People whose hand is paralysed after a stroke or nerve injury need their fingers closed and opened many times a day, at home as well as in the clinic. They need a robotic rehabilitation glove for the right hand, with a separate rechargeable drive unit that stands on a bedside table.

The glove must move all five digits both ways and bring thumb and index fingertip together. A carer must be able to rest any digit while the others exercise. On pause, power-off or a flat battery, the hand must go slack. The patient works the unit with one hand and sees the time left; its face is wiped clean daily. It must also follow our existing mirror glove, which transmits at 433 MHz, and charge from a 5 V USB Type-C supply.

We make small plastic appliances and have a sewing room. Our machines sew only cloth that lies open, and our tooling money requires repeated pieces to share a mould.

| Item | Target or limit |
|---|---|
| Volume | 20,000 sets a year |
| Works cost | 32 euros a set |
| Hand | 185 mm long, 90 wide; finger girth 65; wrist 178; heel of hand 210 |
| Load at each fingertip | 0.1 kg |
| Finger travel: knuckle, middle, end joint | at least 55, 70, 35 degrees |
| Thumb travel: base, end joint | at least 40, 50 degrees |
| Time to close the hand | 5 s at most |
| Running time | 1.5 h |
| Mass | glove and lead 200 g; whole set 650 g |
| Unit, lead detached | 165 x 135 x 65 mm at most |
| Hand to unit | at least 1 m |
| Tug on the lead | 40 N |
| Fall of the unit | 0.75 m, still works |

## Design

**What a limp finger asks**

1. **The worst joint is a long finger's knuckle.** With the palm down and the finger straight, 0.1 kg hangs 88 mm from it: 0.1 x 9.81 x 0.088 = 0.086 N m. The middle joint needs 0.048 N m at 48.5 mm. Opening matters as much as closing, so the drive must pull as well as push.

2. **Air drives the digits.** A 9 g servo at each of the 14 joints puts 126 g on the hand before any frame or cloth, out of 200 g. Cords are lighter, but each digit needs one for each direction, and those that close it run through the palm. Bellows on the backs of the digits push under pressure and pull under suction, with no moving part in the palm.

**Bellows that bend about cloth**

3. **The glove has no hinges.** The wearer's joints are the bearings. Cloth under each bellows keeps its length, so a growing bellows must arch and curl the finger. Its axis lies 13.4 mm above the line about which the cloth bends at the long fingers' knuckles and 10.75 mm above the middle of the cloth on the stalls.

4. **The crest is 17 mm across, the root 10.8.** The mean diameter inside the 0.4 mm wall is 13.1 mm, an area of 135 mm2. At 50 kPa of suction this pulls 6.7 N, or 0.090 N m at the knuckle. A 14 mm crest would give 106 mm2 and 0.071 N m, which is too little. At 80 kPa the thrust is 10.8 N. The folds' walls take back part of it, which leaves about 0.091 N m at the end of the closing stroke.

5. **Two groups of four folds share each joint's bend.** At 80 degrees a fold opens to 3.1 + 17.7 x 1.40 / 8 = 6.2 mm on its outer side. It has about 8.1 mm of wall.

6. **Three moulds make all 14 lengths.** One bellows per digit would need a mould for nearly every digit. A long, a short and a short bent kind cover them all. The bent one curves 10 degrees in each group and follows the spread thumb, ring and little fingers; the thumb uses it end for end. At 280,000 lengths a year, soft PVC is blow moulded. The parison is programmed for thin folds and 1 mm walls in necks and bands.

7. **Rigid ends seal; clips only hold.** ABS caps, plugs and collars take the bellows' necks in cemented sockets. Nylon clips at a 19.5 mm pitch open to the side, so they can be sewn on empty and the bellows snapped in later. Ribs in the inlet clip and tip cap hand the thrust to the cloth.

8. **The cloth is 1.5 mm neoprene.** Woven nylon faces the stalls, with its warp along the finger. The back and the palm straps are loop-faced. Seams are flat-locked edge to edge. Two pairs of straps close the palm, and an auxiliary strap holds the thumb out of it. The thumb's bending axis is rolled 18 degrees so that its tip meets the index finger's.

**Resting one digit**

9. **Each digit has a quarter-turn hand valve.** Solenoids would have to be held shut by current, so that the hand can go slack without it; resting four digits at 0.22 A each would add 0.88 A and cut the running time to 2.6 / 2.45 = 1.06 h. They would also cost more. Hand valves need no current and no wire to the glove. Neighbouring 22 mm levers at a 16.6 mm pitch would overlap by 5.4 mm when both are turned across, so the fingers' valves are rolled 14 degrees and each lever passes over the next. Body and plug are acetal, with a nitrile liner between them. A plain two-way valve would trap a rested digit's air and keep it stiff when the unit lets go. So each plug has a slot, 1 mm wide, down to its hollow foot: turned across, it shuts off the pump and opens the digit to the room. The slot reaches the digit's port at 44 degrees and the pump's way closes at 46, so no halfway place traps air. With the valve open, 2.1 mm of liner parts the slot from that port.

10. **One hose feeds a welded ABS distributor on the cuff.** Four tubes run forward and one loops round to the thumb. Ribs in both halves of the manifold pinch the hose from the sides, so it doesn't prise the seam open.

**Pressure, suction and letting go**

11. **One pump serves all digits.** This serves the cost aim, although the digits can't then have separate pressures. The bought three-cup diaphragm pump has a 3.7 V motor and gives 4 l/min, +100 and -55 kPa. Two three-way solenoid valves reverse the air. The controller works between +80 and -50 kPa, and a relief valve opens at 90.

12. **A third, normally open valve vents the line.** It is held shut only by current, so pause, power-off or a flat cell lets out both pressure and suction.

13. **One new 18650 cell is enough for this pump.** It holds 2.6 Ah x 3.7 V = 9.6 Wh; at 5.8 W this lasts 1.66 h.

14. **The hose plug turns 60 degrees to lock.** Its two acetal catches, each 3 x 2 mm, carry 40 N at 40 / 12 = 3.3 MPa in shear. A nitrile O-ring seals it.

**A closed face and a packed case**

15. **The face is one smoked acrylic sheet.** Touch springs sense through it, so there are no key gaps to clean. Black film behind it shapes the lit signs, and a mask keeps each lamp's light in its own well.

16. **The case is two ABS shells with 2 mm walls.** Ribs, foam pads and screwed saddles hold pump, valves and cell. End walls with 0.3 mm of play stop them sliding in a fall.

17. **Leads have slack.** The upper shell can be held 55 mm off while they are plugged in. The cell's plug belongs to another series, so it fits no other header.

**How the pieces are made**

- Shells, face sheet, light mask, air socket, clips, caps, seal collars, tip plugs, valve bodies and plugs, hose plug, manifold, distributor and clamps: injection moulded, with draft; side cores or jaws form cross holes, barbs and the valve plugs' slots.
- Valve liners: moulded in nitrile. Bellows: blow moulded.
- Boards: etched, placed and reflowed. Touch springs: coiled and tinned. Pump sleeve: sawn from sponge tube.
- Stalls, straps, label, manifold plate, diffuser and pads: cut on steel-rule dies.
- Glove back, fingertips and pockets: shaped on lasts and trimmed.
- Face film: laser cut, for its fine windows.
- Bought: pump, air valves, cell, sensor, connectors, tubes, tees, muffler, O-ring, hook tape, feet and 22 screws.

**Order of assembly**

1. Sew the stalls to the back. Sew on the empty clips and tip caps while the cloth lies open, then add pockets and straps, and close the sleeves last. No needle is used after this.
2. Cement five actuators and test each for leaks. Press each into its inlet clip, then sideways into its clips and tip cap.
3. Weld the distributor, push on tubes and valves, and leak-test this harness. Lay it in the manifold base, push its links on to the actuators, and glue the base to the cuff.
4. Fit the hose, screw on the cover, and stick on trim and plate.
5. Screw the charger board into the lower shell. Join pump, air valves and tubes on the bench, lay them in, add cell and air socket, and screw down the clamps.
6. Bond the face into the upper shell, screw in the control board, plug in the leads and close the case.

For service, four screws open the unit. The manifold's plate peels off over its three screws, and an actuator can be unsnapped without cutting a stitch.

**Check against the brief**

Two changes called for below, under fingertip load and running time, are not yet drawn in the model that follows; they hold up its release.

- Volume: not shown. The moulds and dies suit 20,000 sets, but the hours to sew on 740,000 clips and tip caps and leak-test 100,000 actuators have to be worked out.
- Works cost: not costed; parts and labour have to be priced against the 32 euros before release. The shared pump, hand valves and three bellows moulds serve it.
- Shared moulds: met; three make the 14 bellows, and every other repeated moulding has one.
- Sewing on open cloth: met but for the last seams, which close sleeves and pockets; these need a machine with a narrow arm, or hand sewing, which has to be tried and priced.
- Hand size: girths met, with 64.5 mm inside sleeves and pockets and straps that lap 38 and 48 mm; the fit over length and width is to be tested on hands.
- Fingertip load: missed by a little at a long finger's knuckle, with the finger straight and the palm down. The load takes 0.086 of the 0.090 N m in opening, and about 10 g of moving parts at 50 mm take another 0.005. The pump must give way to one that can work at 60 kPa of suction, for 135 x 0.060 x 0.0134 = 0.109 N m; its size, flow, price and current, and the bellows' resistance to collapse at that suction, have to be checked.
- Travel: to be tested. The folds allow 65, 80 and 40 degrees for fingers, 45 and 60 for the thumb, but one pressure bends all of a digit's joints, so how they share the stroke depends on the hand.
- Thumb to index finger: to be tested on hands; drawn to meet at 0.68 of the stroke.
- Closing time: to be tested; estimated at 4.5 s for the drawn pump's 4 l/min.
- Running time: met by calculation with the pump as drawn, 1.66 h with a new cell; a tenth of wear takes it below 1.5 h, so a cell that holds more must replace it; open for the pump with more suction, whose draw the new cell must also cover.
- Mass: met by estimate, 170 g for glove and hose and 570 g in all.
- Unit size: met, 146 x 120.4 x 59 mm with feet.
- Distance: met, 1.2 m of hose.
- Tug: the catches hold by calculation, at 3.3 MPa where acetal shears above 50; the hose's grip on its barbs and the manifold's glue on the cuff are to be tested.
- Fall: to be tested.
- Resting a digit: met; its valve shuts off the pump from 46 degrees.
- Going slack: the ways out are drawn, but the time it takes has to be measured. The open digits share the vent valve's bore of 1.5 mm2; a rested one has about 1.1 mm2 to itself, through the slot in its valve plug. The plug's seal has to be tested in both positions.
- One-handed use, time display, wiping and charging: met, by the closed touch face, timer and USB-C inlet. Alcohol can craze acrylic, so the clinic's wipes have to be tried on it. On the charger board a 5.1 kilohm resistor ties each of the inlet's two CC pins to ground; without them a Type-C supply stays off.
- Following the mirror glove: to be tested; the control board carries a 433 MHz receiver. All open digits share one pressure, so they can follow the whole hand but no single finger; the buyer has to say if that is enough, or each digit needs a driven valve.

Other weak spots: the bellows depend on the programmed wall, and warm PVC has less reserve against collapse under suction. Only friction holds the valve levers. Both need tests, warm and worn, and thicker folds or a detent if they fail.

design.py (build123d, millimetres) builds the pieces and their assembly, and ends with product, the parts list, where each made piece names the folder of its shop programs. Its other words: bodies: what moves as one, the first standing still; joins: how the copies of a body hold; joints: a tree, each at 0 in the pose drawn; stops: copies that meet at the end of a range; cables: drawn only; order: each copy with the way it comes from, and how far; show: about six seconds of the product at work; stands: false if it is held, hung or bolted down; mounted: what a wall, door or bench holds; slings: cloth or cord fast to two bodies; yearly: how many are made in a year; spec: the ratings, loads, sizes and flows of such a product; drives: what moves each axis; tools: tool points with their payload. Part 1 of 3:

FILE: design.py
"""Pneumatic hand rehabilitation glove (right hand) with its rechargeable pump unit."""

import math
from collections import namedtuple
from functools import cache

from build123d import *


# ---- Pose. Glove: x across the hand, y along the fingers, z out of its back. Unit: z out of its face, 0 at the seam.
GLOVE_HEIGHT = 350
UNIT_AT, UNIT_LEAN = (218, 20, 181), 15
GLOVE = Location(Plane((0, 0, GLOVE_HEIGHT), (1, 0, 0), (0, -1, 0)))
UNIT = Pos(*UNIT_AT) * Rot(90 - UNIT_LEAN, 0, 0)
DRAFT, SHUT_OFF, PIN_TAPER, INNER_ROUND = 1, 4, 0.01, 0.6  # mouldings: degrees, and where steel shuts on steel; a core pin's slope; inside corners
GATE_RELIEF, PANEL_GATE_ROOM, TRIM_GATE_ROOM = 0.4, 18, 6  # the recesses of panel and trim stand back from the scars of their gates

# ---- Actuators
PITCH, COLLAR_W = 19.5, 7  # collar to collar; a collar's width
CREST_D, NECK_D = 17, 8.6
FOLD_WALL, NECK_WALL = 0.4, 1  # blown in soft PVC of 90 Shore A; only the outside, which the mould forms, has to fit
FOLDS, FOLD_R, CREST_R, ROOT_LAND = 4, 0.3, 1, 0.4  # folds between two collars; each has 8.1 of wall, and the fist asks 6.2
SEAT_D, SEAT_W, SEAT_PLAY = 10.8, 5, 0.3  # the roots of the folds, and what a clip holds: a thicker band between two groups of them, a seal collar or a cap
GLUE_GAP, LEAD_IN, WEB_T, WEB_BORE = 0.05, 0.3, 1, 4.8  # a neck is cemented by its outside into a socket, up to a web
COLLAR_D, CLIP_MOUTH, CLIP_FLARE = 14.4, 6.8, 20  # a clip opens to the side; its lips spring over a seal collar, and keep a soft band in under pressure
LEG, LEG_T, LEG_GAP = 10, 1.8, 7.2  # bellows axis to the stall's crown
FOOT_T, SINK = 1.6, 0.3  # the stitches draw a foot this far into the cloth
STITCH_D, TACK_TURN, TACK_BRIDGE = 1.4, 33, 3  # each foot is bar-tacked through two notches, so far round the stall; the needle passes 4 from the ring
KEEPER_AT, KEEPER_T, KEEPER_PLAY = 1.4, 1.6, 0.1  # a rib in inlet clip and tip cap takes the thrust both ways, in a groove of the chain's end
INLET_WAIST, INLET_MOUTH = 7.2, 9.8
BUTTON_D, BUTTON_T, BUTTON_STEM, BUTTON_BORE, BUTTON_THROAT = 7, 1.2, 4.4, 2.2, 4.1  # the tip plug's stem snaps into a keyhole
CAP_D, CAP_L, CAP_ROUND, CAP_SLOPE, CAP_RIDGE = 14, 7.5, 1, 18, 8  # a square-ended disc, which slopes away over the stall's nose
CAP_WALL, CAP_SKIRT, CAP_LAND = 1.5, 2.5, 3  # its hood reaches back over the tip plug, and ends in a land at the open side
SOLE_W, SOLE_L, SOLE_T, SOLE_STITCHES = 14, 19, 2, (8, 14.4)  # the inlet clip stands on heel and toe, sewn through four holes
TONGUE_L, TONGUE_W, TONGUE_TOP, TONGUE_ROUND, TONGUE_PLAY = 11.5, 13, 8.4, 2, 0.4  # the tip cap lies on the stall's crown, hollowed under the last folds
NOSE_STITCHES, TONGUE_STITCHES = [(-2.4, 17), (2.4, 17)], [(-2.4, -11.5), (2.4, -11.5)]  # x, y and x, z: they hand 11 N of thrust to the cloth
SPREAD = 10  # over a spread digit a straight bellows flexes sideways, so much in each group of folds; here that curve is blown in
LONG, SHORT, BENT, THUMB = (0, 0, 0), (0, 0), (SPREAD, SPREAD), (-SPREAD, -SPREAD)  # the curve of each group of folds; the thumb's is the bent one, end for end
THUMB_ROLL, PINCH_STROKE = 18, 0.68  # with this roll the thumb meets the index finger tip to tip, so far through the stroke
Digit = namedtuple("Digit", "inlet lean bellows stall sleeve joints")  # stall: how far the chain's end is rolled about it, and its lean; sleeve: groups of folds over it; joints: in pitches from the inlet
FINGER_RANGES, THUMB_RANGES = {"knuckle": 65, "middle joint": 80, "end joint": 40}, {"base": 45, "end joint": 60}
PALM_LEAN = 5.5  # the knuckle line

# ---- Cloth: neoprene, faced with woven nylon on the stalls and with loop on the back and the straps
# Under the actuators the facing keeps its length. It takes each bellows' thrust from the tip cap back to the inlet clip, so a bellows that grows must arch, and the digit hinges in the cloth
# The cuff stretches, and lets the stalls ride forward over the knuckles in a fist. Seams are flat-locked edge to edge, as neoprene is
# Back and fingertips take their shape on lasts instead of on the hand
CLOTH_T, STALL_R, STALL_NOSE = 1.5, 10.5, 7
SHOULDER_FULL, SKIRT = 0.55, 4  # a shoulder is near a quarter ellipse; the lasts reach below the cloth's rim
STALL_DROP = LEG + STALL_R  # bellows axis to the middle of the finger
CUFF_Y, KNUCKLE_Y = 2, 100  # the black back's two ends
CHAIN_Z, BACK_TOP, BACK_RIM = -0.6, -13.7, -30  # levels of the fingers' bellows, of the back's flat top and of its rims
DIGITS = {
    "thumb": Digit((-55, 61.5, -20), 0.5, (THUMB, LONG), (THUMB_ROLL, -18.5), 2, (1.75, 3.4)),
    "index": Digit((-29.5, 82, CHAIN_Z), -4.5, (LONG, SHORT, SHORT), (15, -4.5), 2, (2.4, 4.4, 5.6)),
    "middle": Digit((-12.5, 89.5, CHAIN_Z), 5.5, (LONG, SHORT, SHORT), (3, 6), 2, (2.4, 4.4, 5.6)),
    "ring": Digit((7.5, 78, CHAIN_Z), 6.5, (LONG, BENT, SHORT), (0, 21), 2, (2.4, 4.4, 5.6)),
    "little": Digit((26.5, 71.5, -1), 6, (SHORT, BENT, BENT), (5, 30), 1, (1.6, 3.6, 4.6)),  # lower, toward the edge of the hand
}
FINGERS = list(DIGITS)[1:]
ROLLED = {("thumb", 0): 77, ("little", 6): 22}  # the thumb's inlet clip stands on the edge of the hand, and the little finger's cap lies over to its side
BACK_ROWS = [  # y, left edge, right edge, width of the left and the right shoulder
    (-10, -33.5, 25, 14, 14), (CUFF_Y, -33.5, 25, 14, 14), (14, -33.5, 25, 14, 14), (26, -35, 25, 13, 13), (38, -40.5, 25, 11, 11), (50, -42.5, 25.5, 10, 10),
    (62, -43, 29, 8, 6), (74, -43.5, 34.5, 6, 4), (87, -44, 38.5, 5, 4), (KNUCKLE_Y, -47, 39.5, 5, 4), (112, -50, 39.5, 5, 4),
]
PANEL_LEFT, PANEL_RIGHT = [(-42.5, KNUCKLE_Y), (-44, 111), (-49, 120)], [(37.5, KNUCKLE_Y), (39.5, 110)]  # the edges of the blue panel over the knuckles
VALLEYS = [  # between two fingers, from the back to the web
    [(-20.5, KNUCKLE_Y), (-17.5, 133), (-17.5, 153)], [(-0.5, KNUCKLE_Y), (2.5, 133), (8, 155)], [(19.5, KNUCKLE_Y), (23, 125), (28, 138)],
]
WEB_R, SLEEVE_LAP = 8, 6.5  # the hollow of a web; a sleeve begins so far before its first collar
TIP_L = 2 * PITCH + SINK - CAP_SKIRT  # a fingertip has the last two groups of folds
PALM_DEEP = 4  # sleeves and pockets hang this much below a round stall: a girth of 65, size L
STRAP_W, STRAP_TOP, STRAP_BEND, STRAP_END = 22, -28.5, 10, 7  # two straps a side lap across the palm
WRIST_STRAP = (14, -33.5, 25, -58)  # y, left and right wall, depth: a girth of 178, and 38 of lap
HEEL_STRAP = (44, -42.5, 26, -62)  # 210, and 48
HOOK_W, HOOK_L, HOOK_T, HOOK_INSET = 20, 32, 1, 4
TAB_AT, TAB_LEAN, TAB_W, TAB_L = (-42, 67), -9, 16, 32  # the auxiliary strap's hook tab, from the middle of its round end to the edge of the back
TAB_STITCH_W, TAB_STITCH_L, THREAD_D = 9, 24, 0.6  # the box stitch on the tab
TAIL_W, TAIL_RUN, TAIL_BEND, TAIL_FALL = 12, 40, 4, 65  # beyond the tab it narrows, and turns down past the index knuckle
TAIL_SEAM = (32, 60, 88)  # its end is flat-locked to the thumb's stall, so far round from the crown

# ---- Tubes and barbs
TUBE_D, TUBE_BORE, HOSE_D, HOSE_BORE, TUBE_STOP, TUBE_GRIP = 5, 3, 6, 4, 0.2, 4
BARB_L, BARB_CONE, BARB_STEM, BARB_CREST, BARB_WALL = 5.5, 2.5, 0.4, 0.8, 1  # stem and crest over the tube's bore
THUMB_LOOP = [(-23.4, 1, -3), (-28.5, -9.5, -4.5), (-41, -14.5, -9), (-54, -5.5, -14.5), (-58.5, 13, -19)]
HOSE_FALL = [(23, -25), (24.5, -90), (26, -150), (20, -203), (16, -245)]
HOSE_FOOT, HOSE_BEND, HOSE_RUN = 18, 45, 175
LABEL_T, LABEL_W, LABEL_D, LABEL_REACH, LABEL_RISE, LABEL_WRAP, LABEL_DOWN = 0.3, 9, 15, 16, 3, 300, 12.5

# ---- Hand valves
AIR_Z = -3  # level of the manifold's seam and tubes
VALVE_DOWN, THUMB_LEVER = 20, 75  # from the thumb's and the little finger's inlet cap, in line with it; the thumb's lever is turned across its tube
VALVE_PITCH, VALVE_LEAN, VALVE_TILT = 16.6, -4, 3  # the other three hang in a row with the little finger's; no tube bends much tighter than three diameters
VALVE_ROLL = 14  # about their tubes, so that each lever passes over the next
BARREL_D, BARREL_UP, BARREL_DOWN, STEM_D, PORT_D = 9.6, 7.5, 9, 5.4, 1.8  # inside
LINER_D, LINER_BORE, LINER_L, LINER_TIGHT, KEY_W, KEY_H = 7, 5.1, 6.4, 0.1, 1.6, 1  # the plug squeezes its wall by a fifth: it grows to 7.9 in a room of 9.5
LINER_SEAT, LINER_PORT, LINER_PORT_Z = -3.8, 2.4, -0.6  # 2 of rubber above and below each port; as it grows, they rise into line with the barbs
LEVER_L, LEVER_W, LEVER_H, HUB_D, DIMPLE_D = 22, 3.4, 3.4, 9.2, 3.8  # a valve is shut from 46 degrees
LUG_W, LUG_H, VALVE_PLAY = 2.4, 1.8, 0.1
BEAD, BEAD_L, BEAD_W = 0.3, 2, 3.2  # two lobes between flats, which go in between the liner's ports; each leg bends by 0.36, a strain of 4%
SLIT_W, SLIT_TOP = 1.6, LINER_SEAT - 0.4  # the slit ends below the liner
SLACK_W, SLACK_DEEP, SLACK_TOP, SLACK_L = 1, 1.2, 0.5, 3.9  # a slot in the plug's side, down to its hollow foot: turned across, it opens the digit to the room

# ---- Manifold
MANIFOLD_L, MANIFOLD_TOP, MANIFOLD_WALL, MANIFOLD_ROUND = 38.5, 3.5, 1.5, 2  # height
MANIFOLD_HEEL, MANIFOLD_ARCS = 27.5, [(6, 76), (53, 27), (8, 65)]  # half the straight wrist edge; radius and turn of the arcs up one side
TRIM_INSET, TRIM_W, TRIM_DEEP, TRIM_T, PLATE_SHEET = 3, 1.8, 0.6, 1.3, 1
INLET_X, NOTCH_D, NOTCH_L = 23, 7.6, 8
HOSE_GRIPS, HOSE_GRIP_W = (6, 13.3), 10  # ribs in both halves pinch the hose, the second on its barb behind the crest
HOSE_SLOT_W, HOSE_SLOT_H = 5.9, 7  # they pinch it from the sides, so that it doesn't prise the halves apart
CHAMBER_Y, CHAMBER_L, CHAMBER_W, CHAMBER_H, CHAMBER_WALL, CRADLE_PITCH = 15, 7, 56, 8.5, 1.2, 29  # distributor
DIRECTOR_H, DIRECTOR_W = 0.4, 0.5  # the energy director of the distributor's weld
MANIFOLD_SCREWS = [(-14, 8.5), (14, 8.5), (0, 29)]  # under the plate, which peels off
OUTLETS = [(k - 1.5) * VALVE_PITCH for k in range(4)]

# ---- Thread-forming screws: diameter, length, head diameter, head height, pilot, boss
SMALL_SCREW, CASE_SCREW = (2.2, 6.5, 4.2, 1.8, 1.75, 4.6), (2.9, 9.5, 5.5, 2.4, 2.3, 6)

# ---- Case
CASE_W, CASE_H, CASE_R, HALF_DEPTH, WALL = 146, 120, 32, 28, 2  # depth
UPPER_DRAFT, UPPER_ROUND, LOWER_DRAFT, LOWER_ROUND = 2, 5, 3, 9
LIP_T, LIP_H, LIP_PLAY = 0.9, 2, 0.1
PANEL_INSET, PANEL_T, PANEL_PLAY, FILM_T = 7, 1.5, 0.15, 0.25
POSTS = [(x, y) for x in (-57, 57) for y in (-41, 41)]
POST_TOP, POST_BORE, POST_WALL = 10, 6, 1.4
FEET, FOOT_D, FOOT_H = [(x, y) for x in (-42, 42) for y in (-36, 36)], 10, 3
VENT_AT, VENTS, VENT_PITCH, VENT_L, VENT_W = (34, -43), 6, 4, 8, 1.6
GRILLE_AT, GRILLE_SLOTS, GRILLE_PITCH, GRILLE_L = (-10, -12), 7, 3.2, 11
RIB_T, FLOOR = 1.2, WALL - HALF_DEPTH

# ---- Display and keys
STROKE, DIGIT_Y, DIGIT_X, DIGIT_W, DIGIT_H = 1.6, 21.4, (-19.7, -8.7, 8.7, 19.7), 7.8, 13.6
SEGMENT_L, COLON_STEP, COLON_L = 5.7, 3.2, 3
ARC_Y, ARC_R, DASHES, DASH_STEP, DASH_L, DASH_W = 46, 52, 8, 8.4, 5.6, 2.4
GAUGE_AT, GAUGE_STEP, GAUGE_BARS, GAUGE_W = (16, 36), 3.7, (6.5, 8, 8), 2.6
RUN_AT, PAUSE_AT, MARK = (35, 25.3), (35, 16.8), 5.4
MODE_Y, MODE_X, MODE_D, MODE_GAP = 8, (-14.3, 0, 7.2, 19.5), 6.2, 2  # the mode lamps are plain rings
SIGN_D, SIGN_GAP, SIGN_L, POWER_RISE, PAUSE_STEP, PAUSE_SHIFT, START_SHIFT = 9, 4.4, 8.4, 2.4, 2.6, 2.2, 3.2  # the lit sign in each key
KEY_Y, KEY_PITCH, KEY_DS, KEY_STROKE, BRIDGE = -26, 20, (14.4, 14.4, 16.4, 14.4, 14.4), 1.25, 0.8
KEYS = [((k - 2) * KEY_PITCH, KEY_Y) for k in range(5)]
MASK_W, MASK_H, MASK_R, MASK_Y, MASK_PLAY = 100, 80, 4, 3, 0.4  # light mask and diffuser, in the deck's window
MASK_T, MASK_WALL, MASK_PEGS, PEG_D = 5.1, 1.2, [(-27, 38), (37, -5)], 2.4
MASK_BLOCKS = [(0, DIGIT_Y, 51, 17.6), (19.5, 33.5, 12, 16), (35, 21, 8.6, 17.2), (-14.3, 10.5, 8.6, 13.6), (3.6, 10.5, 15.8, 13.6), (19.5, 10.5, 8.6, 13.6)]  # walls round the lamps: x, y, width, height
MASK_CORNER, MASK_HOLLOW = 0.8, (3.8, 2.8)  # of those walls; in each loop of a digit
SPRING_D, SPRING_WIRE, SPRING_COILS, SPRING_FREE, SPRING_L = 11, 0.5, 3, 8, 5.2

# ---- Boards
BOARD_T, BOARD_HOLE = 1.6, 2.6
CONTROL_W, CONTROL_H, CONTROL_R = 104, 102, 8
CONTROL_HOLES = [(x, y) for x in (-44, 0, 44) for y in (-46.5, 46.5)]
CONTROL_Z = HALF_DEPTH - PANEL_T - 2 * FILM_T - SPRING_L - BOARD_T
CHARGER_OUTLINE = [(-41, -56.9), (-26, -56.9), (-26, -53), (-8, -53), (-8, -33), (-50, -33), (-50, -54)]
CHARGER_HOLES, CHARGER_Z, USB_X = [(-45.5, -50), (-13, -48.5)], -17, -34
USB_W, USB_H, USB_L, USB_MOUTH, USB_PLAY = 8.9, 3.2, 7.3, -58.3, 0.3  # USB Type-C receptacle
USB_RECESS_W, USB_RECESS_H, USB_RECESS_R = 13, 7, 2.5  # for a USB Type-C plug's 12.4 x 6.5 moulding
Series = namedtuple("Series", "pitch ends plug_ends width high plug_top")
PH, XH = Series(2, 3.9, 1.8, 5, 6.6, 8.6), Series(2.5, 2.4, 0.5, 5.75, 7, 9.8)  # JST PH; and JST XH for the cell, so that its plug fits no other header
CONTROL_SOCKETS = {"power": (-30, -38, 3), "pump": (-42, 34, 2), "pressure valve": (44, 38, 2), "suction valve": (30, 38, 2), "vent valve": (-16, 41, 2)}  # x, y, ways
CHARGER_SOCKETS = {"cell": (-43, -39, 3), "load": (-15, -39, 3)}

# ---- Pump, solenoid valves, cell and air line
LINE_Z, PUMP_X, PUMP_Y = -7, -32, 3  # the pump's origin is its motor's front face
MOTOR_D, MOTOR_L, SHAFT_D, PUMP_D, PUMP_L, PUMP_PORTS = 24.4, 31, 2, 27, 27, 10
CUP_D, CUP_L, CUP_CIRCLE, CUP_TOP, TERMINAL_STEP, TERMINAL_L = 10, 6.5, 13, 18, 18, 2.5
DIAPHRAGM_T, HEAD_Z, GALLERY = 1.2, 19, 2  # the head squeezes the diaphragm's rim
SLEEVE_D, SLEEVE_WALL, SLEEVE_L, SLEEVE_X = 31, 3.5, 22, -58  # EPDM sponge, stretched over the motor
CELL_AT, CELL_D, CELL_L = (-42, 36, -14), 18.6, 69  # 18650 with its protection board
PUMP_RIBS, CELL_RIBS, SOLENOID_RIBS, CLAMP_XS = (-55, -39), (-30, 15), (29, 44), {"pump": -47, "cell": 2, "solenoid": 36.5}
CLAMP_W, CLAMP_T, CLAMP_REACH, CLAMP_EAR, CLAMP_SEAT, CLAMP_SPLAY = 10, 2, 7, 3.5, -16.5, 3
END_STOP_W, END_STOP_PLAY, END_STOP_H = 18, 0.3, 3.5  # walls at both ends of cell, pump and coils
RAIL_STEP, GUSSET_L = 7, 8  # two rails tie the end stops to the cradles, and run out behind them as gussets
PAD_W, PAD_L, PAD_T, FOAM_SQUEEZE = 9, 14, 3, 0.9  # foam takes up the clamps' tolerances
COIL_W, COIL_L, NOSE_D, NOSE_L, SOLENOID_X, SOLENOID_STEP = 14, 21, 10, 8, 22, 8  # a valve's origin is at its side port
COIL_PINS = [(NOSE_L / 2 + COIL_L, side * 4.5, 4.5) for side in (-1, 1)]
SUCTION_X, SUCTION_BEND = 65.5, 12
TEE_PITCH, TEE_Y, TEE_HUB, TEE_TILT = SOLENOID_X, -29, 3.5, 35
SENSOR_LOOP = [(41, -44, -7), (34, -47, -7), (23, -47, -5.5), (16.5, -44.5, -4), (14, -38, -2.5), (16.5, -31.5, -1), (23, -29, 0.5), (34, -29, 1.5), (41, -29, 4.5)]  # slack to push it on with the case open
RELIEF_D, RELIEF_L, RELIEF_RISE, MUFFLER_D, MUFFLER_L = 9, 13, 38, 8, 10
SENSOR_W, SENSOR_H, SENSOR_PORT, SENSOR_PORT_BORE, SENSOR_TUBE_BORE = 7, 4, 3, 1, 2.5  # XGZP6859D: a plain port, which stretches its tube by a fifth
BLEED_W, BLEED_L, BLEED_LUG, BLEED_LUG_T, BLEED_REST = 12, 20, (-16, 9.5), 1, -4  # the vent valve; its origin is at its barb's root
BLEED_PINS = [(-BLEED_L, side * 3, 4) for side in (-1, 1)]

# ---- Leads, AWG 24, with slack to plug them in while the upper shell is held 55 off: the places that each harness passes, and its heading there
LEAD_D, LEAD_STAGGER = 1.2, 1.3
LEAD_WAYS = {
    "cell": [((-36, 26, 9), (0.2, -1, 0.5)), ((-35, 3, 12), (0, -1, 0)), ((-42, -31, 7), (-0.3, -1, -0.5))],
    "power": [((-11, -41, 4), (0.2, -0.6, 1)), ((-16, -51, 11), (-1, -0.4, 0)), ((-36, -53, 7), (-1, 0, -0.6)), ((-41, -50, -3), (0, 0.5, -1)), ((-33, -43, -5), (1, 0.8, 0.6))],
    "vent valve": [((-65, -22, 8), (0.2, 1, 0.4)), ((-56, -6, 13), (0.8, 1, 0)), ((-38, 11, 13), (1, 0.6, 0)), ((-14, 14, 11), (1, 0, -0.2)), ((2, 24, 6), (0.2, 1, -0.2)), ((-8, 38, 1), (-1, 0.5, 0))],
    "pump": [((-66, 19, 8), (0.3, 1, 0)), ((-52, 27, 3), (1, 0, -0.3)), ((-24, 23, 2), (1, 0, 0)), ((-14, 33, 2), (0, 1, 0)), ((-26, 43, 0), (-1, 0, 0)), ((-38, 38, 0), (-1, -0.8, 0.3))],
    "pressure valve": [((54, -11, 9), (1, -0.1, 0.5)), ((65, -5, 11), (0.2, 1, 0)), ((63, 18, 7), (-0.4, 1, -0.3)), ((48, 30, 0), (-0.6, 1, -0.1))],
    "suction valve": [((46, 29, -9), (-0.5, 1, 0)), ((36, 43, -5), (-1, 0.6, 0.4)), ((20, 46, 2), (-1, -0.2, 0.2)), ((12, 36, 4), (0, -1, 0)), ((22, 29, 0), (1, 0.2, -0.1))],
}

# ---- Air socket and hose plug
PLATE_W, PLATE_H, PLATE_R, PLATE_T, PLATE_PROUD, FLANGE, FLANGE_T = 40, 15, 4, 3, 0.4, 2, 1.2
PLATE_WALL, PLATE_RIB_X = 1.5, 16
NOSE_BORE, NOSE_PLAY, NOSE_DEEP = 6.4, 0.3, 9.5
GRIP_D, GRIP_L, GRIP_RIBS, GRIP_CORE, PLUG_BORE = 10, 13, 4, 7, 1.8
ORING_BORE, ORING_CORD, ORING_AT, GLAND_W = 4, 1.5, 6.3, 2
MOUTH_D, MOUTH_DEEP, BRIDGE_W = 9.6, 3.9, 8
BAYONET, CATCH_W, CATCH_T, CATCH_REACH, CATCH_PLAY = 60, 3, 2, 5.9, 0.2  # the plug is pushed in and turned to the right

UP = (Align.CENTER, Align.CENTER, Align.MIN)
DOWN = (Align.CENTER, Align.CENTER, Align.MAX)


# ---------------------------------------------------------------- Places on the glove
def heading(at, lean):
    """A frame whose z leans from the hand's y toward its x, and whose y points to the palm."""
    return Pos(*at) * Rot(0, 0, -lean) * Rot(-90, 0, 0)


def along(bends, run):
    """The frame at a distance along a bellows: straight through the collars, an arc through bent folds."""
    place, free = Location(), PITCH - COLLAR_W
    for bend in bends:
        arc = min(max(run - COLLAR_W / 2, 0), free)
        lead, trail = min(run, COLLAR_W / 2), min(max(run - COLLAR_W / 2 - free, 0), COLLAR_W / 2)
        radius = free / math.radians(bend) if bend else 0
        curve = Pos(radius, 0, 0) * Rot(0, bend * arc / free, 0) * Pos(-radius, 0, 0) if bend else Pos(0, 0, arc)
        place, run = place * Pos(0, 0, lead) * curve * Pos(0, 0, trail), max(run - PITCH, 0)
    return place * Pos(0, 0, run)


def station(digit, k):
    inlet, lean, chain = DIGITS[digit][:3]
    return heading(inlet, lean) * along(sum(chain, ()), k * PITCH)


def ends(digit):
    """The collars at which a digit's bellows begin and end."""
    chain = DIGITS[digit].bellows
    return [sum(map(len, chain[:n])) for n in range(len(chain) + 1)]


def seams(digit):
    """The first collar on a digit's sleeve, the one over the seam to its fingertip, and the tip cap."""
    last = ends(digit)[-1]
    return last - 2 - DIGITS[digit].sleeve, last - 2, last


def bone_place(digit, k):
    """A place on the straight line of the wearer's finger, in pitches from the inlet."""
    last, (turn, lean) = ends(digit)[-1], DIGITS[digit].stall
    under = station(digit, last) * Rot(0, 0, -turn) * Pos(0, STALL_DROP, 0)
    return heading(under.position, lean) * Pos(0, 0, (k - last) * PITCH)


def on_flat(digit, k):
    return digit in FINGERS and k < seams(digit)[0]


def roll(digit, k):
    """On flat cloth a collar stands upright; on a stall its legs point at the middle of the finger."""
    ring = Plane(station(digit, k))
    middle = ring.to_local_coords(ring.intersect(Axis(bone_place(digit, k))))
    return ROLLED.get((digit, k), 0 if on_flat(digit, k) else math.degrees(math.atan2(middle.X, middle.Y)))


def collar_place(digit, k):
    return station(digit, k) * Rot(0, 0, -roll(digit, k))


def sleeve_place(digit):
    """The near end of a digit's sleeve."""
    return bone_place(digit, seams(digit)[0]) * Pos(0, 0, -SLEEVE_LAP)


def nose_place(digit):
    return bone_place(digit, seams(digit)[1]) * Pos(0, 0, TIP_L)


def inlet_place(digit):
    return collar_place(digit, 0) * Pos(0, 0, -KEEPER_AT)


# ---------------------------------------------------------------- Actuators
def turned(points):
    """A solid of revolution about z from (radius, z) points."""
    with BuildPart() as solid:
        with BuildSketch(Plane.XZ):
            Polygon(*points, align=None)
        revolve(axis=Axis.Z)
    return solid.part


@cache
def barb(bore=TUBE_BORE):
    """A hose tail along z, with a root that sinks into what carries it."""
    stem, crest = (bore + BARB_STEM) / 2, (bore + BARB_CREST) / 2
    return turned([(0, -0.5), (stem, -0.5), (stem, BARB_L - BARB_CONE), (crest, BARB_L - BARB_CONE), (stem - 0.05, BARB_L), (0, BARB_L)])


def barb_bore(bore=TUBE_BORE):
    return bore + BARB_STEM - 2 * BARB_WALL


def barb_passage(deep, bore=TUBE_BORE):
    """The way through a moulded barb, widening from its tip to deep under its root."""
    tip = barb_bore(bore) / 2
    return turned([(0, -deep), (tip + PIN_TAPER * (deep + BARB_L), -deep), (tip, BARB_L), (0, BARB_L)])


def half_fold(root_d, less):
    """A round root, a flank and half of a round crest, made smaller by less."""
    half = ((PITCH - COLLAR_W) / FOLDS - ROOT_LAND) / 2
    root, crest = Vector(root_d / 2 + FOLD_R, -half), Vector(CREST_D / 2 - CREST_R, 0)
    turn = 90 - math.degrees(math.atan2(half, crest.X - root.X) - math.asin((FOLD_R + CREST_R) / (crest - root).length))
    with BuildSketch() as side:
        with BuildLine():
            low, high = CenterArc(root, FOLD_R + less, 180, -turn), CenterArc(crest, CREST_R - less, -turn, turn)
            Line(low @ 1, high @ 0)
            Polyline(high @ 1, (0, 0), (0, -half), low @ 0)
        make_face()
    return side.sketch


@cache
def fold(before=SEAT_D, after=SEAT_D, inside=False):
    """One fold about its middle, or the room in it, between roots of two diameters."""
    with BuildPart() as ring:
        with BuildSketch(Plane.XZ):
            add(half_fold(before, FOLD_WALL * inside))
            mirror(half_fold(after, FOLD_WALL * inside), about=Plane.XZ)
        revolve(axis=Axis.Z)
    return ring.part


def neck(places, radius):
    """The plain length between two folds."""
    with BuildPart() as plain:
        for place in places:
            with BuildSketch(Plane(place)):
                Circle(radius)
        loft(ruled=True)
    return plain.part


def lining(d, band=False):
    """What the wall of an end neck, or of the band under a clip, has more than a fold's."""
    bore, skin = d / 2 - NECK_WALL, d / 2 - FOLD_WALL / 2
    return turned([(bore, -band * SEAT_W / 2), (skin, -band * COLLAR_W / 2), (skin, COLLAR_W / 2), (bore, SEAT_W / 2)])


@cache
def bellows_form(bends, inside=False, past=0):
    """The outside of a bellows, or the room in it; past: how far its first neck runs on."""
    step, less = (PITCH - COLLAR_W) / FOLDS, FOLD_WALL * inside
    half = (step - ROOT_LAND) / 2
    places = [along(bends, group * PITCH + COLLAR_W / 2 + (k + 0.5) * step) for group in range(len(bends)) for k in range(FOLDS)]
    roots = [NECK_D, *[SEAT_D] * (len(places) - 1), NECK_D]
    starts = [along(bends, WEB_T / 2 - past), *(place * Pos(0, 0, half) for place in places)]
    stops = [*(place * Pos(0, 0, -half) for place in places), along(bends, len(bends) * PITCH - WEB_T / 2)]
    with BuildPart() as form:
        add([*(neck(pair, root / 2 - less) for *pair, root in zip(starts, stops, roots)),
             *(fold(before, after, inside).moved(place) for place, before, after in zip(places, roots, roots[1:]))])
        if inside:
            with Locations(Location(), along(bends, len(bends) * PITCH) * Rot(180, 0, 0)):
                add(lining(NECK_D), mode=Mode.SUBTRACT)
            with Locations(*(along(bends, k * PITCH) for k in range(1, len(bends)))):
                add(lining(SEAT_D, band=True), mode=Mode.SUBTRACT)
    return form.part


def bellows(bends):
    with BuildPart() as part:
        add(bellows_form(bends))
        add(bellows_form(bends, True), mode=Mode.SUBTRACT)
    return part.part


def make_long_bellows():
    return bellows(LONG)


def make_short_bellows():
    return bellows(SHORT)


def make_short_bent_bellows():
    return bellows(BENT)


def clip_opening(bore, throat, angle=CLIP_FLARE):
    """A round seat, and its mouth toward +x, which flares from the throat."""
    lip, flare = math.sqrt(bore ** 2 - throat ** 2) / 2, math.tan(math.radians(angle))
    side = [(0, throat / 2), (lip + LEAD_IN, throat / 2), (lip + LEAD_IN + COLLAR_D / 2, throat / 2 + flare * COLLAR_D / 2)]
    with BuildSketch() as opening:
        Circle(bore / 2)
        Polygon(*((x, -y) for x, y in side), *side[::-1], align=None)
    return opening.sketch


def collar_body(bore, throat, sole=None):
    """An open ring on two legs, drafted from its middle. It opens to the side and its feet saddle a stall; or it opens upward, and the legs end on flat cloth at the depth sole."""
    with BuildPart() as body:
        with BuildSketch() as outline:
            Rectangle(LEG_GAP + 2 * LEG_T, sole - SOLE_T / 2 if sole else STALL_DROP, align=(Align.CENTER, Align.MIN))
            if not sole:
                with Locations((0, STALL_DROP)):
                    Circle(STALL_R - SINK + FOOT_T)
                    Circle(STALL_R - SINK, mode=Mode.SUBTRACT)
                    RegularPolygon(STALL_DROP, 4, align=(Align.CENTER, Align.MAX), mode=Mode.INTERSECT)
            Rectangle(LEG_GAP, 2 * STALL_DROP, mode=Mode.SUBTRACT)
            Circle(COLLAR_D / 2)
            fillet([corner for corner in outline.vertices() if corner.Y < COLLAR_D / 2], INNER_ROUND)
            add(clip_opening(bore, throat), rotation=-90 if sole else 0, mode=Mode.SUBTRACT)
        extrude(amount=COLLAR_W / 2)
        draft(body.faces().sort_by(Axis.Z)[1:-1], Plane.XY, DRAFT)
        mirror(about=Plane.XY)
    return body.part


def make_clip_collar():
    """Tacked to the cloth while it is empty and the stall lies open. The bellows then snaps in from the side."""
    with BuildPart() as notch:
        with BuildSketch(Plane.XY.offset(TACK_BRIDGE / 2)):
            with Locations((0, SINK - STALL_R - FOOT_T / 2)):
                Rectangle(STITCH_D, 2 * FOOT_T)
        extrude(amount=COLLAR_W / 2, taper=-DRAFT)
    with BuildPart() as clip:
        add(collar_body(SEAT_D + SEAT_PLAY, CLIP_MOUTH))
        with Locations(*(Pos(0, STALL_DROP) * Rot(0, 0, side * TACK_TURN) * Rot(0, turn, 0) for side in (1, -1) for turn in (0, 180))):
            add(notch.part, mode=Mode.SUBTRACT)
    return clip.part


def neck_socket(floor):
    """Takes a neck up to the web; the web's bore goes on down to z = floor."""
    socket, web, mouth = NECK_D / 2 + GLUE_GAP, WEB_T / 2, COLLAR_W / 2
    return turned([(0, floor), (WEB_BORE / 2 + PIN_TAPER * floor, floor), (WEB_BORE / 2 + PIN_TAPER * web, web), (socket, web),
                   (socket + PIN_TAPER * (mouth - web), mouth - LEAD_IN), (socket + LEAD_IN, mouth), (0, mouth)])


def make_seal_collar():
    """Joins two bellows: a neck is cemented into each side. It lies in a clip, with the scar of its gate toward the clip's open side."""
    with BuildPart() as sleeve:
        with BuildSketch():
            Circle(SEAT_D / 2)
        extrude(amount=COLLAR_W / 2, taper=DRAFT / 2)
        add(neck_socket(0), mode=Mode.SUBTRACT)
        mirror(about=Plane.XY)
    return sleeve.part


GROOVE = (KEEPER_T / 2 + KEEPER_PLAY - KEEPER_AT, -KEEPER_T / 2 - KEEPER_PLAY - KEEPER_AT)
INLET_BARB = Pos(0, 0, -COLLAR_W / 2) * Rot(180, 0, 0)


def chain_end(waist, head, back):
    """A cup with a groove behind it, and a head that ends at z = back."""
    return turned([(0, COLLAR_W / 2), (SEAT_D / 2, COLLAR_W / 2), (SEAT_D / 2 - PIN_TAPER * SEAT_W, GROOVE[0] + LEAD_IN), (SEAT_D / 2 - LEAD_IN, GROOVE[0]), (waist / 2, GROOVE[0]),
                   (waist / 2, GROOVE[1]), (head / 2 - LEAD_IN, GROOVE[1]), (head / 2, GROOVE[1] - LEAD_IN), (head / 2, back), (0, back)])


def make_inlet_cap():
    """Cemented on the first neck."""
    with BuildPart() as cap:
        add(chain_end(INLET_WAIST, SEAT_D, -COLLAR_W / 2))
        add(neck_socket(GROOVE[1]), mode=Mode.SUBTRACT)
        with Locations(INLET_BARB):
            add(barb())
            add(barb_passage(CAP_WALL), mode=Mode.SUBTRACT)
    return cap.part


def button_hollow():
    with BuildPart() as hollow:
        with BuildSketch(Plane.XY.offset(GROOVE[1] - BUTTON_T)):
            Circle(BUTTON_BORE / 2)
        extrude(amount=BUTTON_T + KEEPER_T, taper=DRAFT)
    return hollow.part


def make_tip_plug():
    """Cemented on the last neck: it shuts the chain, and its button hangs in the tip cap."""
    with BuildPart() as plug:
        add(chain_end(BUTTON_STEM, BUTTON_D, GROOVE[1] - BUTTON_T))
        add([neck_socket(WEB_T / 2 - KEEPER_PLAY), button_hollow()], mode=Mode.SUBTRACT)
    return plug.part


SOLE = CHAIN_Z + SINK - BACK_TOP
SOLE_HOLES = [(x * SOLE_STITCHES[0] / 2, z * SOLE_STITCHES[1] / 2) for x in (1, -1) for z in (1, -1)]


def make_inlet_clip():
    """Sewn to the back while it is empty. The inlet cap snaps in from above, clear of its close neighbours."""
    with BuildPart() as clip:
        with BuildSketch():
            with Locations((0, SOLE - SOLE_T / 2)):
                RectangleRounded(SOLE_W, SOLE_T, INNER_ROUND)
        extrude(amount=SOLE_L / 2, taper=DRAFT / 2)
        with BuildSketch():  # the rib, in the lower half of the ring
            Circle((SEAT_D + COLLAR_D) / 4)
            Circle(INLET_WAIST / 2 + KEEPER_PLAY, mode=Mode.SUBTRACT)
            split(bisect_by=Plane.ZX)
        extrude(amount=KEEPER_T / 2)
        mirror(about=Plane.XY)
        add(collar_body(SEAT_D + SEAT_PLAY, INLET_MOUTH, SOLE))
        with Locations(*((x, SOLE, z) for x, z in SOLE_HOLES)):
            Cylinder(STITCH_D / 2, 3 * SOLE_T, rotation=(90, 0, 0), mode=Mode.SUBTRACT)
    return clip.part


CAP_REACH, CAP_RIM, TONGUE_T = STALL_DROP + CAP_WALL / 2 - CAP_D / 2, Plane.XY.offset(-CAP_SKIRT), LEG + SINK - TONGUE_TOP
CAP_ROOF = Plane(Pos(0, SEAT_D / 2, CAP_L - CAP_SKIRT) * Rot(-CAP_SLOPE, 0, 0))


def tongue():
    """A blade from the tip cap's rim back along the stall."""
    with BuildPart() as blade:
        with BuildSketch(CAP_RIM):
            with Locations((0, TONGUE_TOP)):
                Rectangle(TONGUE_W, TONGUE_T, align=(Align.CENTER, Align.MIN))
            Circle(CREST_D / 2 + TONGUE_PLAY, mode=Mode.SUBTRACT)
        extrude(amount=-TONGUE_L, taper=DRAFT / 2)
        fillet(blade.edges().filter_by(Axis.Y).group_by(Axis.Z)[0], TONGUE_ROUND)
        with Locations(*((x, LEG, z) for x, z in TONGUE_STITCHES)):
            Cylinder(STITCH_D / 2, 3 * TONGUE_T, rotation=(90, 0, 0), mode=Mode.SUBTRACT)
    return blade.part


def cap_hollow():
    with BuildPart() as hollow:
        with BuildSketch(CAP_RIM):
            with Locations((0, CAP_REACH / 2)):
                SlotCenterToCenter(CAP_REACH, CAP_D - 2 * CAP_WALL, rotation=90)
            with Locations((0, SEAT_D / 2 + KEEPER_PLAY + CAP_WALL)):
                Rectangle(CAP_D, CAP_D, align=(Align.CENTER, Align.MAX), mode=Mode.SUBTRACT)
            with Locations((0, TONGUE_TOP)):  # a rib roots the tongue
                Rectangle(CAP_D, TONGUE_T, align=(Align.CENTER, Align.MIN), mode=Mode.SUBTRACT)
        extrude(amount=CAP_L, taper=DRAFT)
        split(bisect_by=CAP_ROOF.offset(-CAP_WALL), keep=Keep.BOTTOM)
    return hollow.part


def cap_slots():
    """Open to the side: the room for the tip plug's cup, the keyhole for its stem, and the room for its button."""
    near, far, cup = KEEPER_AT - KEEPER_T / 2, KEEPER_AT + KEEPER_T / 2, SEAT_D + SEAT_PLAY
    with BuildPart() as room:
        with BuildSketch(Plane.XY.offset(near)):
            SlotCenterPoint((CAP_D / 2, 0), (0, 0), cup)
            with Locations((CAP_LAND, 0)):
                Rectangle(CAP_D / 2, CAP_D, align=(Align.MIN, Align.MAX))
        extrude(amount=-near - CAP_SKIRT)
        draft(room.faces().sort_by(Axis.Z)[1:-1], Plane((0, 0, near), z_dir=(0, 0, 1)), SHUT_OFF)
    with BuildPart() as keyhole:
        with BuildSketch(Plane.XY.offset(near)):
            add(clip_opening(BUTTON_STEM + SEAT_PLAY, BUTTON_THROAT))
        extrude(amount=KEEPER_T)
    with BuildPart() as button:
        with BuildSketch(Plane.XY.offset(far)):
            add(clip_opening(BUTTON_D + 4 * KEEPER_PLAY, BUTTON_D + 4 * KEEPER_PLAY, DRAFT))
        extrude(amount=BUTTON_T + 4 * KEEPER_PLAY)
        split(bisect_by=Plane((0, 0, far + BUTTON_T + 2 * KEEPER_PLAY), z_dir=(PIN_TAPER, 0, -1)))
    return room.part, keyhole.part, button.part


def make_tip_cap():
    """A hood that holds the chain's end and slopes down over the nose of the stall. It is sewn on first, while the fingertip is open."""
    with BuildPart() as cap:
        with BuildSketch(CAP_RIM):
            with Locations((0, CAP_REACH / 2)):
                SlotCenterToCenter(CAP_REACH, CAP_D, rotation=90)
        extrude(amount=CAP_L, taper=DRAFT)
        split(bisect_by=CAP_ROOF, keep=Keep.BOTTOM)
        fillet(cap.edges().filter_by(Axis.X).sort_by(Axis.Z)[-1], CAP_RIDGE)
        fillet([edge for edge in cap.edges() - cap.edges().filter_by(Axis.X) if edge.bounding_box().min.Z > 0.1 - CAP_SKIRT], CAP_ROUND)
        add([cap_hollow(), *cap_slots()], mode=Mode.SUBTRACT)
        with Locations(*NOSE_STITCHES):
            Cylinder(STITCH_D / 2, CAP_L, mode=Mode.SUBTRACT)
        add(tongue())
    return cap.part


# ---------------------------------------------------------------- Cloth
def arch(y, left, right, left_shoulder, right_shoulder, top, rim):
    """A section across the hand: a flat top between two rounded shoulders, with a skirt below the rim."""
    rise = rim + SHOULDER_FULL * (top - rim)
    with BuildSketch(Plane.XZ.offset(-y)) as row:
        with BuildLine():
            Bezier((left, rim), (left, rise), (left + left_shoulder * (1 - SHOULDER_FULL), top), (left + left_shoulder, top))
            Line((left + left_shoulder, top), (right - right_shoulder, top))
            Bezier((right - right_shoulder, top), (right - right_shoulder * (1 - SHOULDER_FULL), top), (right, rise), (right, rim))
            Polyline((right, rim), (right, rim - SKIRT), (left, rim - SKIRT), (left, rim))
        make_face()
    return row.sketch.face()


def lofted(sections):
    with BuildPart() as form:
        loft(sections)
    return form.part


def arched(rows, rim, less):
    """A loft through arches, made smaller by less square to its sides and top."""
    sections = []
    for before, (y, left, right, a, b, top), after in zip([rows[0], *rows], rows, [*rows[1:], rows[-1]]):
        inset_left, inset_right, drop = (less * math.hypot(1, (after[k] - before[k]) / (after[0] - before[0])) for k in (1, 2, 5))
        sections.append(arch(y, left + inset_left, right - inset_right, a - inset_left, b - inset_right, top - drop, rim))
    return lofted(sections)


@cache
def back_form(less=0):
    """The back of the hand."""
    return arched([(*row, BACK_TOP) for row in BACK_ROWS], BACK_RIM, less)


@cache
def nose_form(less=0):
    """A finger's end along z, its nose at the origin."""
    with BuildPart() as form:
        with BuildSketch(Plane.XZ):
            with Locations((0, -STALL_NOSE)):
                Ellipse(STALL_R - less, STALL_NOSE - less)
                Rectangle(2 * (STALL_R - less), 2 * PITCH, align=(Align.CENTER, Align.MAX))
            split(bisect_by=Plane.YZ)
        revolve(axis=Axis.Z)
    return form.part.rotate(Axis.Z, 90)


@cache
def pocket_form(less=0):
    """The palm side of a finger's end, with straight sides up to the stall's rims and beyond."""
    with BuildPart() as form:
        with Locations((0, PALM_DEEP, 0)):
            add(nose_form(less))
        split(bisect_by=Plane.ZX.offset(PALM_DEEP))
        extrude(form.faces().sort_by(Axis.Y)[0], PALM_DEEP + SKIRT)
    return form.part


def panel(outside, inside, low, high):
    """The cloth between two forms, trimmed to the box from low to high."""
    with BuildPart() as cloth:
        with Locations(low):
            Box(*(b - a for a, b in zip(low, high)), align=Align.MIN)
        add(outside, mode=Mode.INTERSECT)
        add(inside, mode=Mode.SUBTRACT)
    return cloth.part


def make_glove_back():
    return panel(back_form(), back_form(CLOTH_T), (-100, CUFF_Y, BACK_RIM), (100, KNUCKLE_Y, 0))


def sleeve_notch(finger):
    """Where a sleeve is set into the panel: the corners of its notch, the two near ones first."""
    x, y, z = sleeve_place(finger).position
    place, half = Pos(x, y) * Rot(0, 0, -DIGITS[finger].stall[1]), math.sqrt((STALL_R - SINK) ** 2 - (BACK_TOP - CLOTH_T - z) ** 2)
    return [tuple((place * Pos(side * half, run)).position)[:2] for side, run in ((-1, 0), (1, 0), (1, 2 * PITCH), (-1, 2 * PITCH))]


@cache
def finger_panel():
    """The flat blue panel over the knuckles, with a notch for each sleeve and a web between each two."""
    hollows = [tuple(Vector(web) + (Vector(web) - Vector(knee)).normalized() * WEB_R)[:2] for _, knee, web in VALLEYS]
    with BuildSketch() as sheet:
        Polygon(*PANEL_RIGHT, sleeve_notch("little")[1], *hollows[::-1], sleeve_notch("index")[0], *PANEL_LEFT[::-1], align=None)
        with Locations(*hollows):
            Circle(WEB_R, mode=Mode.SUBTRACT)
        for finger in FINGERS:
            Polygon(*sleeve_notch(finger), align=None, mode=Mode.SUBTRACT)
    return sheet.sketch


def root_outline(finger):
    """A finger's share of the panel."""
    box, k = finger_panel().bounding_box(), FINGERS.index(finger)
    cuts = [[(box.min.X - 1, KNUCKLE_Y)], *VALLEYS, [(box.max.X + 1, KNUCKLE_Y)]]
    left, right = ([*cut, (cut[-1][0], box.max.Y + 1)] for cut in cuts[k:k + 2])
    with BuildSketch() as root:
        add(finger_panel())
        Polygon(*right, *left[::-1], align=None, mode=Mode.INTERSECT)
    return root.sketch


def stall_root(finger):
    with BuildPart() as root:
        extrude(root_outline(finger), CLOTH_T, dir=(0, 0, 1))
    return root.part


def make_index_root():
    return stall_root("index")


def make_middle_root():
    return stall_root("middle")


def make_ring_root():
    return stall_root("ring")


def make_little_root():
    return stall_root("little")


def sleeve_length(groups):
    return SLEEVE_LAP + groups * PITCH


def stall_sleeve(groups):
    """A flat cut, laid round the finger and closed at its side. It holds the finger against the arching bellows."""
    with BuildPart() as sleeve:
        with BuildSketch():
            with Locations((0, PALM_DEEP / 2)):
                SlotCenterToCenter(PALM_DEEP, 2 * STALL_R, rotation=90)
                SlotCenterToCenter(PALM_DEEP, 2 * (STALL_R - CLOTH_T), rotation=90, mode=Mode.SUBTRACT)
        extrude(amount=sleeve_length(groups))
    return sleeve.part


def make_long_sleeve():
    return stall_sleeve(2)


def make_short_sleeve():
    return stall_sleeve(1)


def make_finger_tip():
    """The back of a fingertip, the same on every digit."""
    return panel(nose_form(), nose_form(CLOTH_T), (-CREST_D, -CREST_D, -TIP_L), (CREST_D, 0, 1))


def make_finger_pocket():
    """The palm side of a fingertip."""
    return panel(pocket_form(), pocket_form(CLOTH_T), (-CREST_D, 0, -TIP_L), (CREST_D, CREST_D, 1))


def strap_legs(y, left, right, depth):
    """Inside sizes: from the free end across the palm, and up to the sewn end."""
    return right - left - STRAP_BEND, STRAP_TOP - depth + CLOTH_T + HOOK_T


def strap(long, high):
    """From its rounded end at x = 0 round the edge of the hand; its inner face lies on z = 0."""
    with BuildPart() as band:
        with BuildSketch(Plane.XZ):
            with Locations((0, high)):
                RectangleRounded(2 * (long + CLOTH_T), 2 * (high + CLOTH_T), STRAP_BEND + CLOTH_T)
                RectangleRounded(2 * long, 2 * high, STRAP_BEND, mode=Mode.SUBTRACT)
                Rectangle(2 * long, 2 * high, align=(Align.MIN, Align.MAX), mode=Mode.INTERSECT)
        extrude(amount=STRAP_W / 2, both=True)
        fillet(band.edges().filter_by(Axis.Z).group_by(Axis.X)[0], STRAP_END)
    return band.part


def strap_places(y, left, right, depth):
    """The strap from the thumb's side lies on the palm; the one from the little finger's side hooks on to it."""
    return Pos(right - STRAP_BEND, y, depth) * Rot(0, 0, 180), Pos(left + STRAP_BEND, y, depth - CLOTH_T - HOOK_T)


def make_wrist_strap():
    return strap(*strap_legs(*WRIST_STRAP))


def make_heel_strap():
    return strap(*strap_legs(*HEEL_STRAP))


def make_hook_tape():
    with BuildPart() as tape:
        with Locations((HOOK_INSET + HOOK_L / 2, 0, 0)):
            Box(HOOK_L, HOOK_W, HOOK_T, align=UP)
    return tape.part


TAB = Pos(*TAB_AT, BACK_TOP) * Rot(0, 0, -TAB_LEAN)
TAIL = Pos(0, TAIL_RUN, -TAIL_BEND) * Rot(-TAIL_FALL, 0, 0) * Pos(0, 0, TAIL_BEND)  # on the tab, where the bend ends
TAIL_EDGES = (-TAB_W / 2, TAIL_W - TAB_W / 2)


def tab_outline():
    left, right = TAIL_EDGES
    with BuildSketch() as tab:
        Circle(TAB_W / 2)
        Polygon((left, 0), (TAB_W / 2, 0), (TAB_W / 2, TAB_L), (right, TAIL_RUN), (left, TAIL_RUN), align=None)
    return tab.sketch

def tail_outline():
    """From the bend to an end that is cut to the round of the thumb's stall."""
    middle, stall = Plane(TAB * TAIL * Pos(0, 0, CLOTH_T / 2)), sleeve_place("thumb")
    lines = [Axis(stall * Rot(0, 0, turn) * Pos(0, SINK / 2 - STALL_R, 0)) for turn in TAIL_SEAM]
    seam = [tuple(middle.to_local_coords(middle.intersect(line)))[:2] for line in lines]
    with BuildSketch() as tail:
        with BuildLine():
            Polyline(seam[0], *((x, 0) for x in TAIL_EDGES), seam[-1])
            ThreePointArc(*seam[::-1])
        make_face()
    return tail.sketch


def make_auxiliary_strap():
    """Sewn to the stall on the thumb's first bone. Its hook tab is drawn toward the wrist and pressed on the back, and holds the thumb out of the palm."""
    with BuildPart() as band:
        with BuildSketch():
            add(tab_outline())
        with BuildSketch(Plane(TAIL)):
            add(tail_outline())
        extrude(amount=CLOTH_T)
        with BuildSketch(Plane.XZ.offset(-TAIL_RUN)):
            with Locations((TAIL_EDGES[0], 0)):
                Rectangle(TAIL_W, CLOTH_T, align=Align.MIN)
        revolve(axis=Axis((0, TAIL_RUN, -TAIL_BEND), (-1, 0, 0)), revolution_arc=TAIL_FALL)
    return band.part


# ---------------------------------------------------------------- Hand valves: z along the plug, y along the tube
def aim(at, way):
    """A frame whose z points along way, as a barb does."""
    return Location(Plane(at, z_dir=way))


VALVE_BARBS = [aim((0, way * BARREL_D / 2, 0), (0, way, 0)) for way in (-1, 1)]
IN_LINE = {digit: station(digit, 0) * Rot(90, 0, 0) * Pos(0, -VALVE_DOWN, 0) for digit in ("thumb", "little")}
ROW = {finger: Pos(IN_LINE["little"].position) * Pos((k - 3) * VALVE_PITCH, 0, 0) * Rot(0, 0, -VALVE_LEAN) * Rot(VALVE_TILT, 0, 0) for k, finger in enumerate(FINGERS[:3])}
VALVES = {digit: (IN_LINE | ROW)[digit] * Rot(0, VALVE_ROLL * (digit in FINGERS), 0) for digit in DIGITS}


def liner_keys(grow=0):
    """On the barrel's shoulder: they keep the liner's ports in line with the barbs."""
    with BuildPart() as keys:
        with Locations((0, 0, LINER_SEAT)):
            Box(BARREL_D, KEY_W + 2 * grow, KEY_H + grow, align=UP)
    return keys.part


def valve_seat():
    """The barrel's bore: a bearing for the plug's foot, a shoulder, and the liner's seat."""
    foot, shoulder = STEM_D / 2 + VALVE_PLAY, LINER_SEAT
    wide = [(LINER_D / 2 + PIN_TAPER * z, z) for z in (shoulder, BARREL_UP)]
    with BuildPart() as seat:
        add(turned([(0, -BARREL_DOWN), (foot, -BARREL_DOWN), (foot + PIN_TAPER * (BARREL_DOWN + shoulder), shoulder), *wide, (0, BARREL_UP)]))
        add(liner_keys(), mode=Mode.SUBTRACT)
        with Locations((0, 0, shoulder)):
            Cylinder(foot + PIN_TAPER * (BARREL_DOWN + shoulder), KEY_H, align=UP)
    return seat.part


def make_valve_body():
    with BuildPart() as body:
        for reach in (BARREL_UP, -BARREL_DOWN):
            with BuildSketch():
                Circle(BARREL_D / 2)
            extrude(amount=reach, taper=DRAFT)
        with Locations(*VALVE_BARBS):
            add(barb())
        add(valve_seat(), mode=Mode.SUBTRACT)
        chamfer(body.faces().sort_by(Axis.Z)[-1].inner_wires()[0].edges(), 0.3)
        Cylinder(barb_bore() / 2, 2 * LEVER_L, rotation=(90, 0, 0), mode=Mode.SUBTRACT)
        with PolarLocations(0, 2), Locations((LUG_W / 2, -LUG_W / 2, BARREL_UP - LUG_H)):  # each lug's quarter turn
            Box(BARREL_D, BARREL_D, BARREL_D, align=(Align.MAX, Align.MIN, Align.MIN), mode=Mode.SUBTRACT)
    return body.part


def make_valve_liner():
    """Greased rubber of 70 Shore A between barrel and plug: it seals, and holds the lever against 4 N."""
    with BuildPart() as liner:
        with Locations((0, 0, LINER_SEAT)):
            Cylinder((LINER_D + LINER_TIGHT) / 2, LINER_L, align=UP)
            Cylinder(LINER_BORE / 2, LINER_L, align=UP, mode=Mode.SUBTRACT)
        with Locations((0, 0, LINER_PORT_Z)):
            Cylinder(LINER_PORT / 2, BARREL_D, rotation=(90, 0, 0), mode=Mode.SUBTRACT)
        add(liner_keys(VALVE_PLAY), mode=Mode.SUBTRACT)
    return liner.part


def plug_cores():
    """The hollows of the plug: the dimple in its hub, and the slit foot that lets the bead snap through the barrel."""
    land = PORT_D / 2 + 1
    with BuildPart() as dimple:
        with Locations((0, 0, land)):
            Cone(DIMPLE_D / 2 - 0.2, DIMPLE_D / 2, 2 * BARREL_UP, align=UP)
    with BuildPart() as foot:
        with Locations((0, 0, -land)):
            Cone(STEM_D / 2 - 0.85, STEM_D / 2 - 1, 2 * BARREL_UP, align=DOWN)
        with BuildSketch(Plane.XZ) as slit:
            with Locations((0, SLIT_TOP)):
                Trapezoid(SLIT_W + 0.3, land + 2 * BARREL_UP + SLIT_TOP, 89.3, align=(Align.CENTER, Align.MAX))
            fillet(slit.vertices().group_by(Axis.Y)[-1], INNER_ROUND)
        extrude(amount=BARREL_D / 2, both=True)
    return dimple.part, foot.part


def make_valve_plug():
    top, foot = BARREL_UP + VALVE_PLAY, -BARREL_DOWN - VALVE_PLAY
    stem, neck, bead, shoulder = STEM_D / 2, LINER_D / 2 - VALVE_PLAY, STEM_D / 2 + VALVE_PLAY + BEAD, top - LUG_H + 0.3
    with BuildPart() as plug:
        add(turned([(0, foot - BEAD_L), (stem - 0.1, foot - BEAD_L), (bead, foot - 0.4), (bead, foot), (stem, foot), (stem, shoulder), (neck, shoulder), (neck, top),
                    (HUB_D / 2, top), (HUB_D / 2, top + LEVER_H - 0.5), (HUB_D / 2 - 0.5, top + LEVER_H), (0, top + LEVER_H)]))
        with BuildSketch(Plane.XZ):
            with Locations((0, top + LEVER_H / 2)):
                RectangleRounded(LEVER_W + 0.2, LEVER_H - 0.4, 0.8)
        extrude(amount=LEVER_L / 2, both=True, taper=DRAFT)
        fillet([edge for face in plug.faces().filter_by(Axis.Y) for edge in face.edges()], 0.5)
        with Locations((0, 0, top)):
            Box(LUG_W, HUB_D - 0.4, top - shoulder, align=DOWN)
        Cylinder(PORT_D / 2, BARREL_D, rotation=(90, 0, 0), mode=Mode.SUBTRACT)
        with BuildSketch(Plane.XY.offset(foot)):  # the bead's flats
            with GridLocations(0, BEAD_W + STEM_D, 1, 2):
                Rectangle(BARREL_D, STEM_D)
        extrude(amount=-BEAD_L, mode=Mode.SUBTRACT)
        with Locations((STEM_D / 2 - SLACK_DEEP, PORT_D / 2, SLACK_TOP)):  # a quarter turn brings it to the digit's barb
            Box(STEM_D, SLACK_W, SLACK_L, align=(Align.MIN, Align.MAX, Align.MAX), mode=Mode.SUBTRACT)
        add(list(plug_cores()), mode=Mode.SUBTRACT)
    return plug.part


# ---------------------------------------------------------------- Manifold: z = 0 at its seam
MANIFOLD = Pos(0, 0, AIR_Z)
BASE_DEEP, COVER_HIGH = AIR_Z - BACK_TOP, MANIFOLD_TOP - AIR_Z
MANIFOLD_SEAT = COVER_HIGH - TRIM_DEEP - SMALL_SCREW[3] - 0.4
CHAMBER = heading((0, CHAMBER_Y, AIR_Z), 0)
FEED_BARBS = {finger: Pos(x, 0, CHAMBER_L) for finger, x in zip(FINGERS, OUTLETS)} | {"thumb": aim((-INLET_X, 0, 0), (0, 0, -1))}
HOSE_BARB = aim((INLET_X, 0, 0), (0, 0, -1))


@cache
def manifold_outline(inset=0):
    with BuildSketch() as outline:
        with BuildLine():
            side = Line((0, inset), (MANIFOLD_HEEL, inset))
            for radius, turn in MANIFOLD_ARCS:
                side = JernArc(side @ 1, side % 1, radius - inset, turn)
            mirror(about=Plane.YZ)
            TangentArc(side @ 1, (-(side @ 1).X, (side @ 1).Y), tangent=side % 1)
        make_face()
    return outline.sketch


def manifold_notches():
    """Where the tubes pass the wall, at the seam."""
    with BuildPart() as notches:
        with Locations(*((x, MANIFOLD_L - 3) for x in OUTLETS), (-INLET_X, 1), (INLET_X, 1)):
            Cylinder(NOTCH_D / 2, NOTCH_L, rotation=(90, 0, 0))
    return notches.part
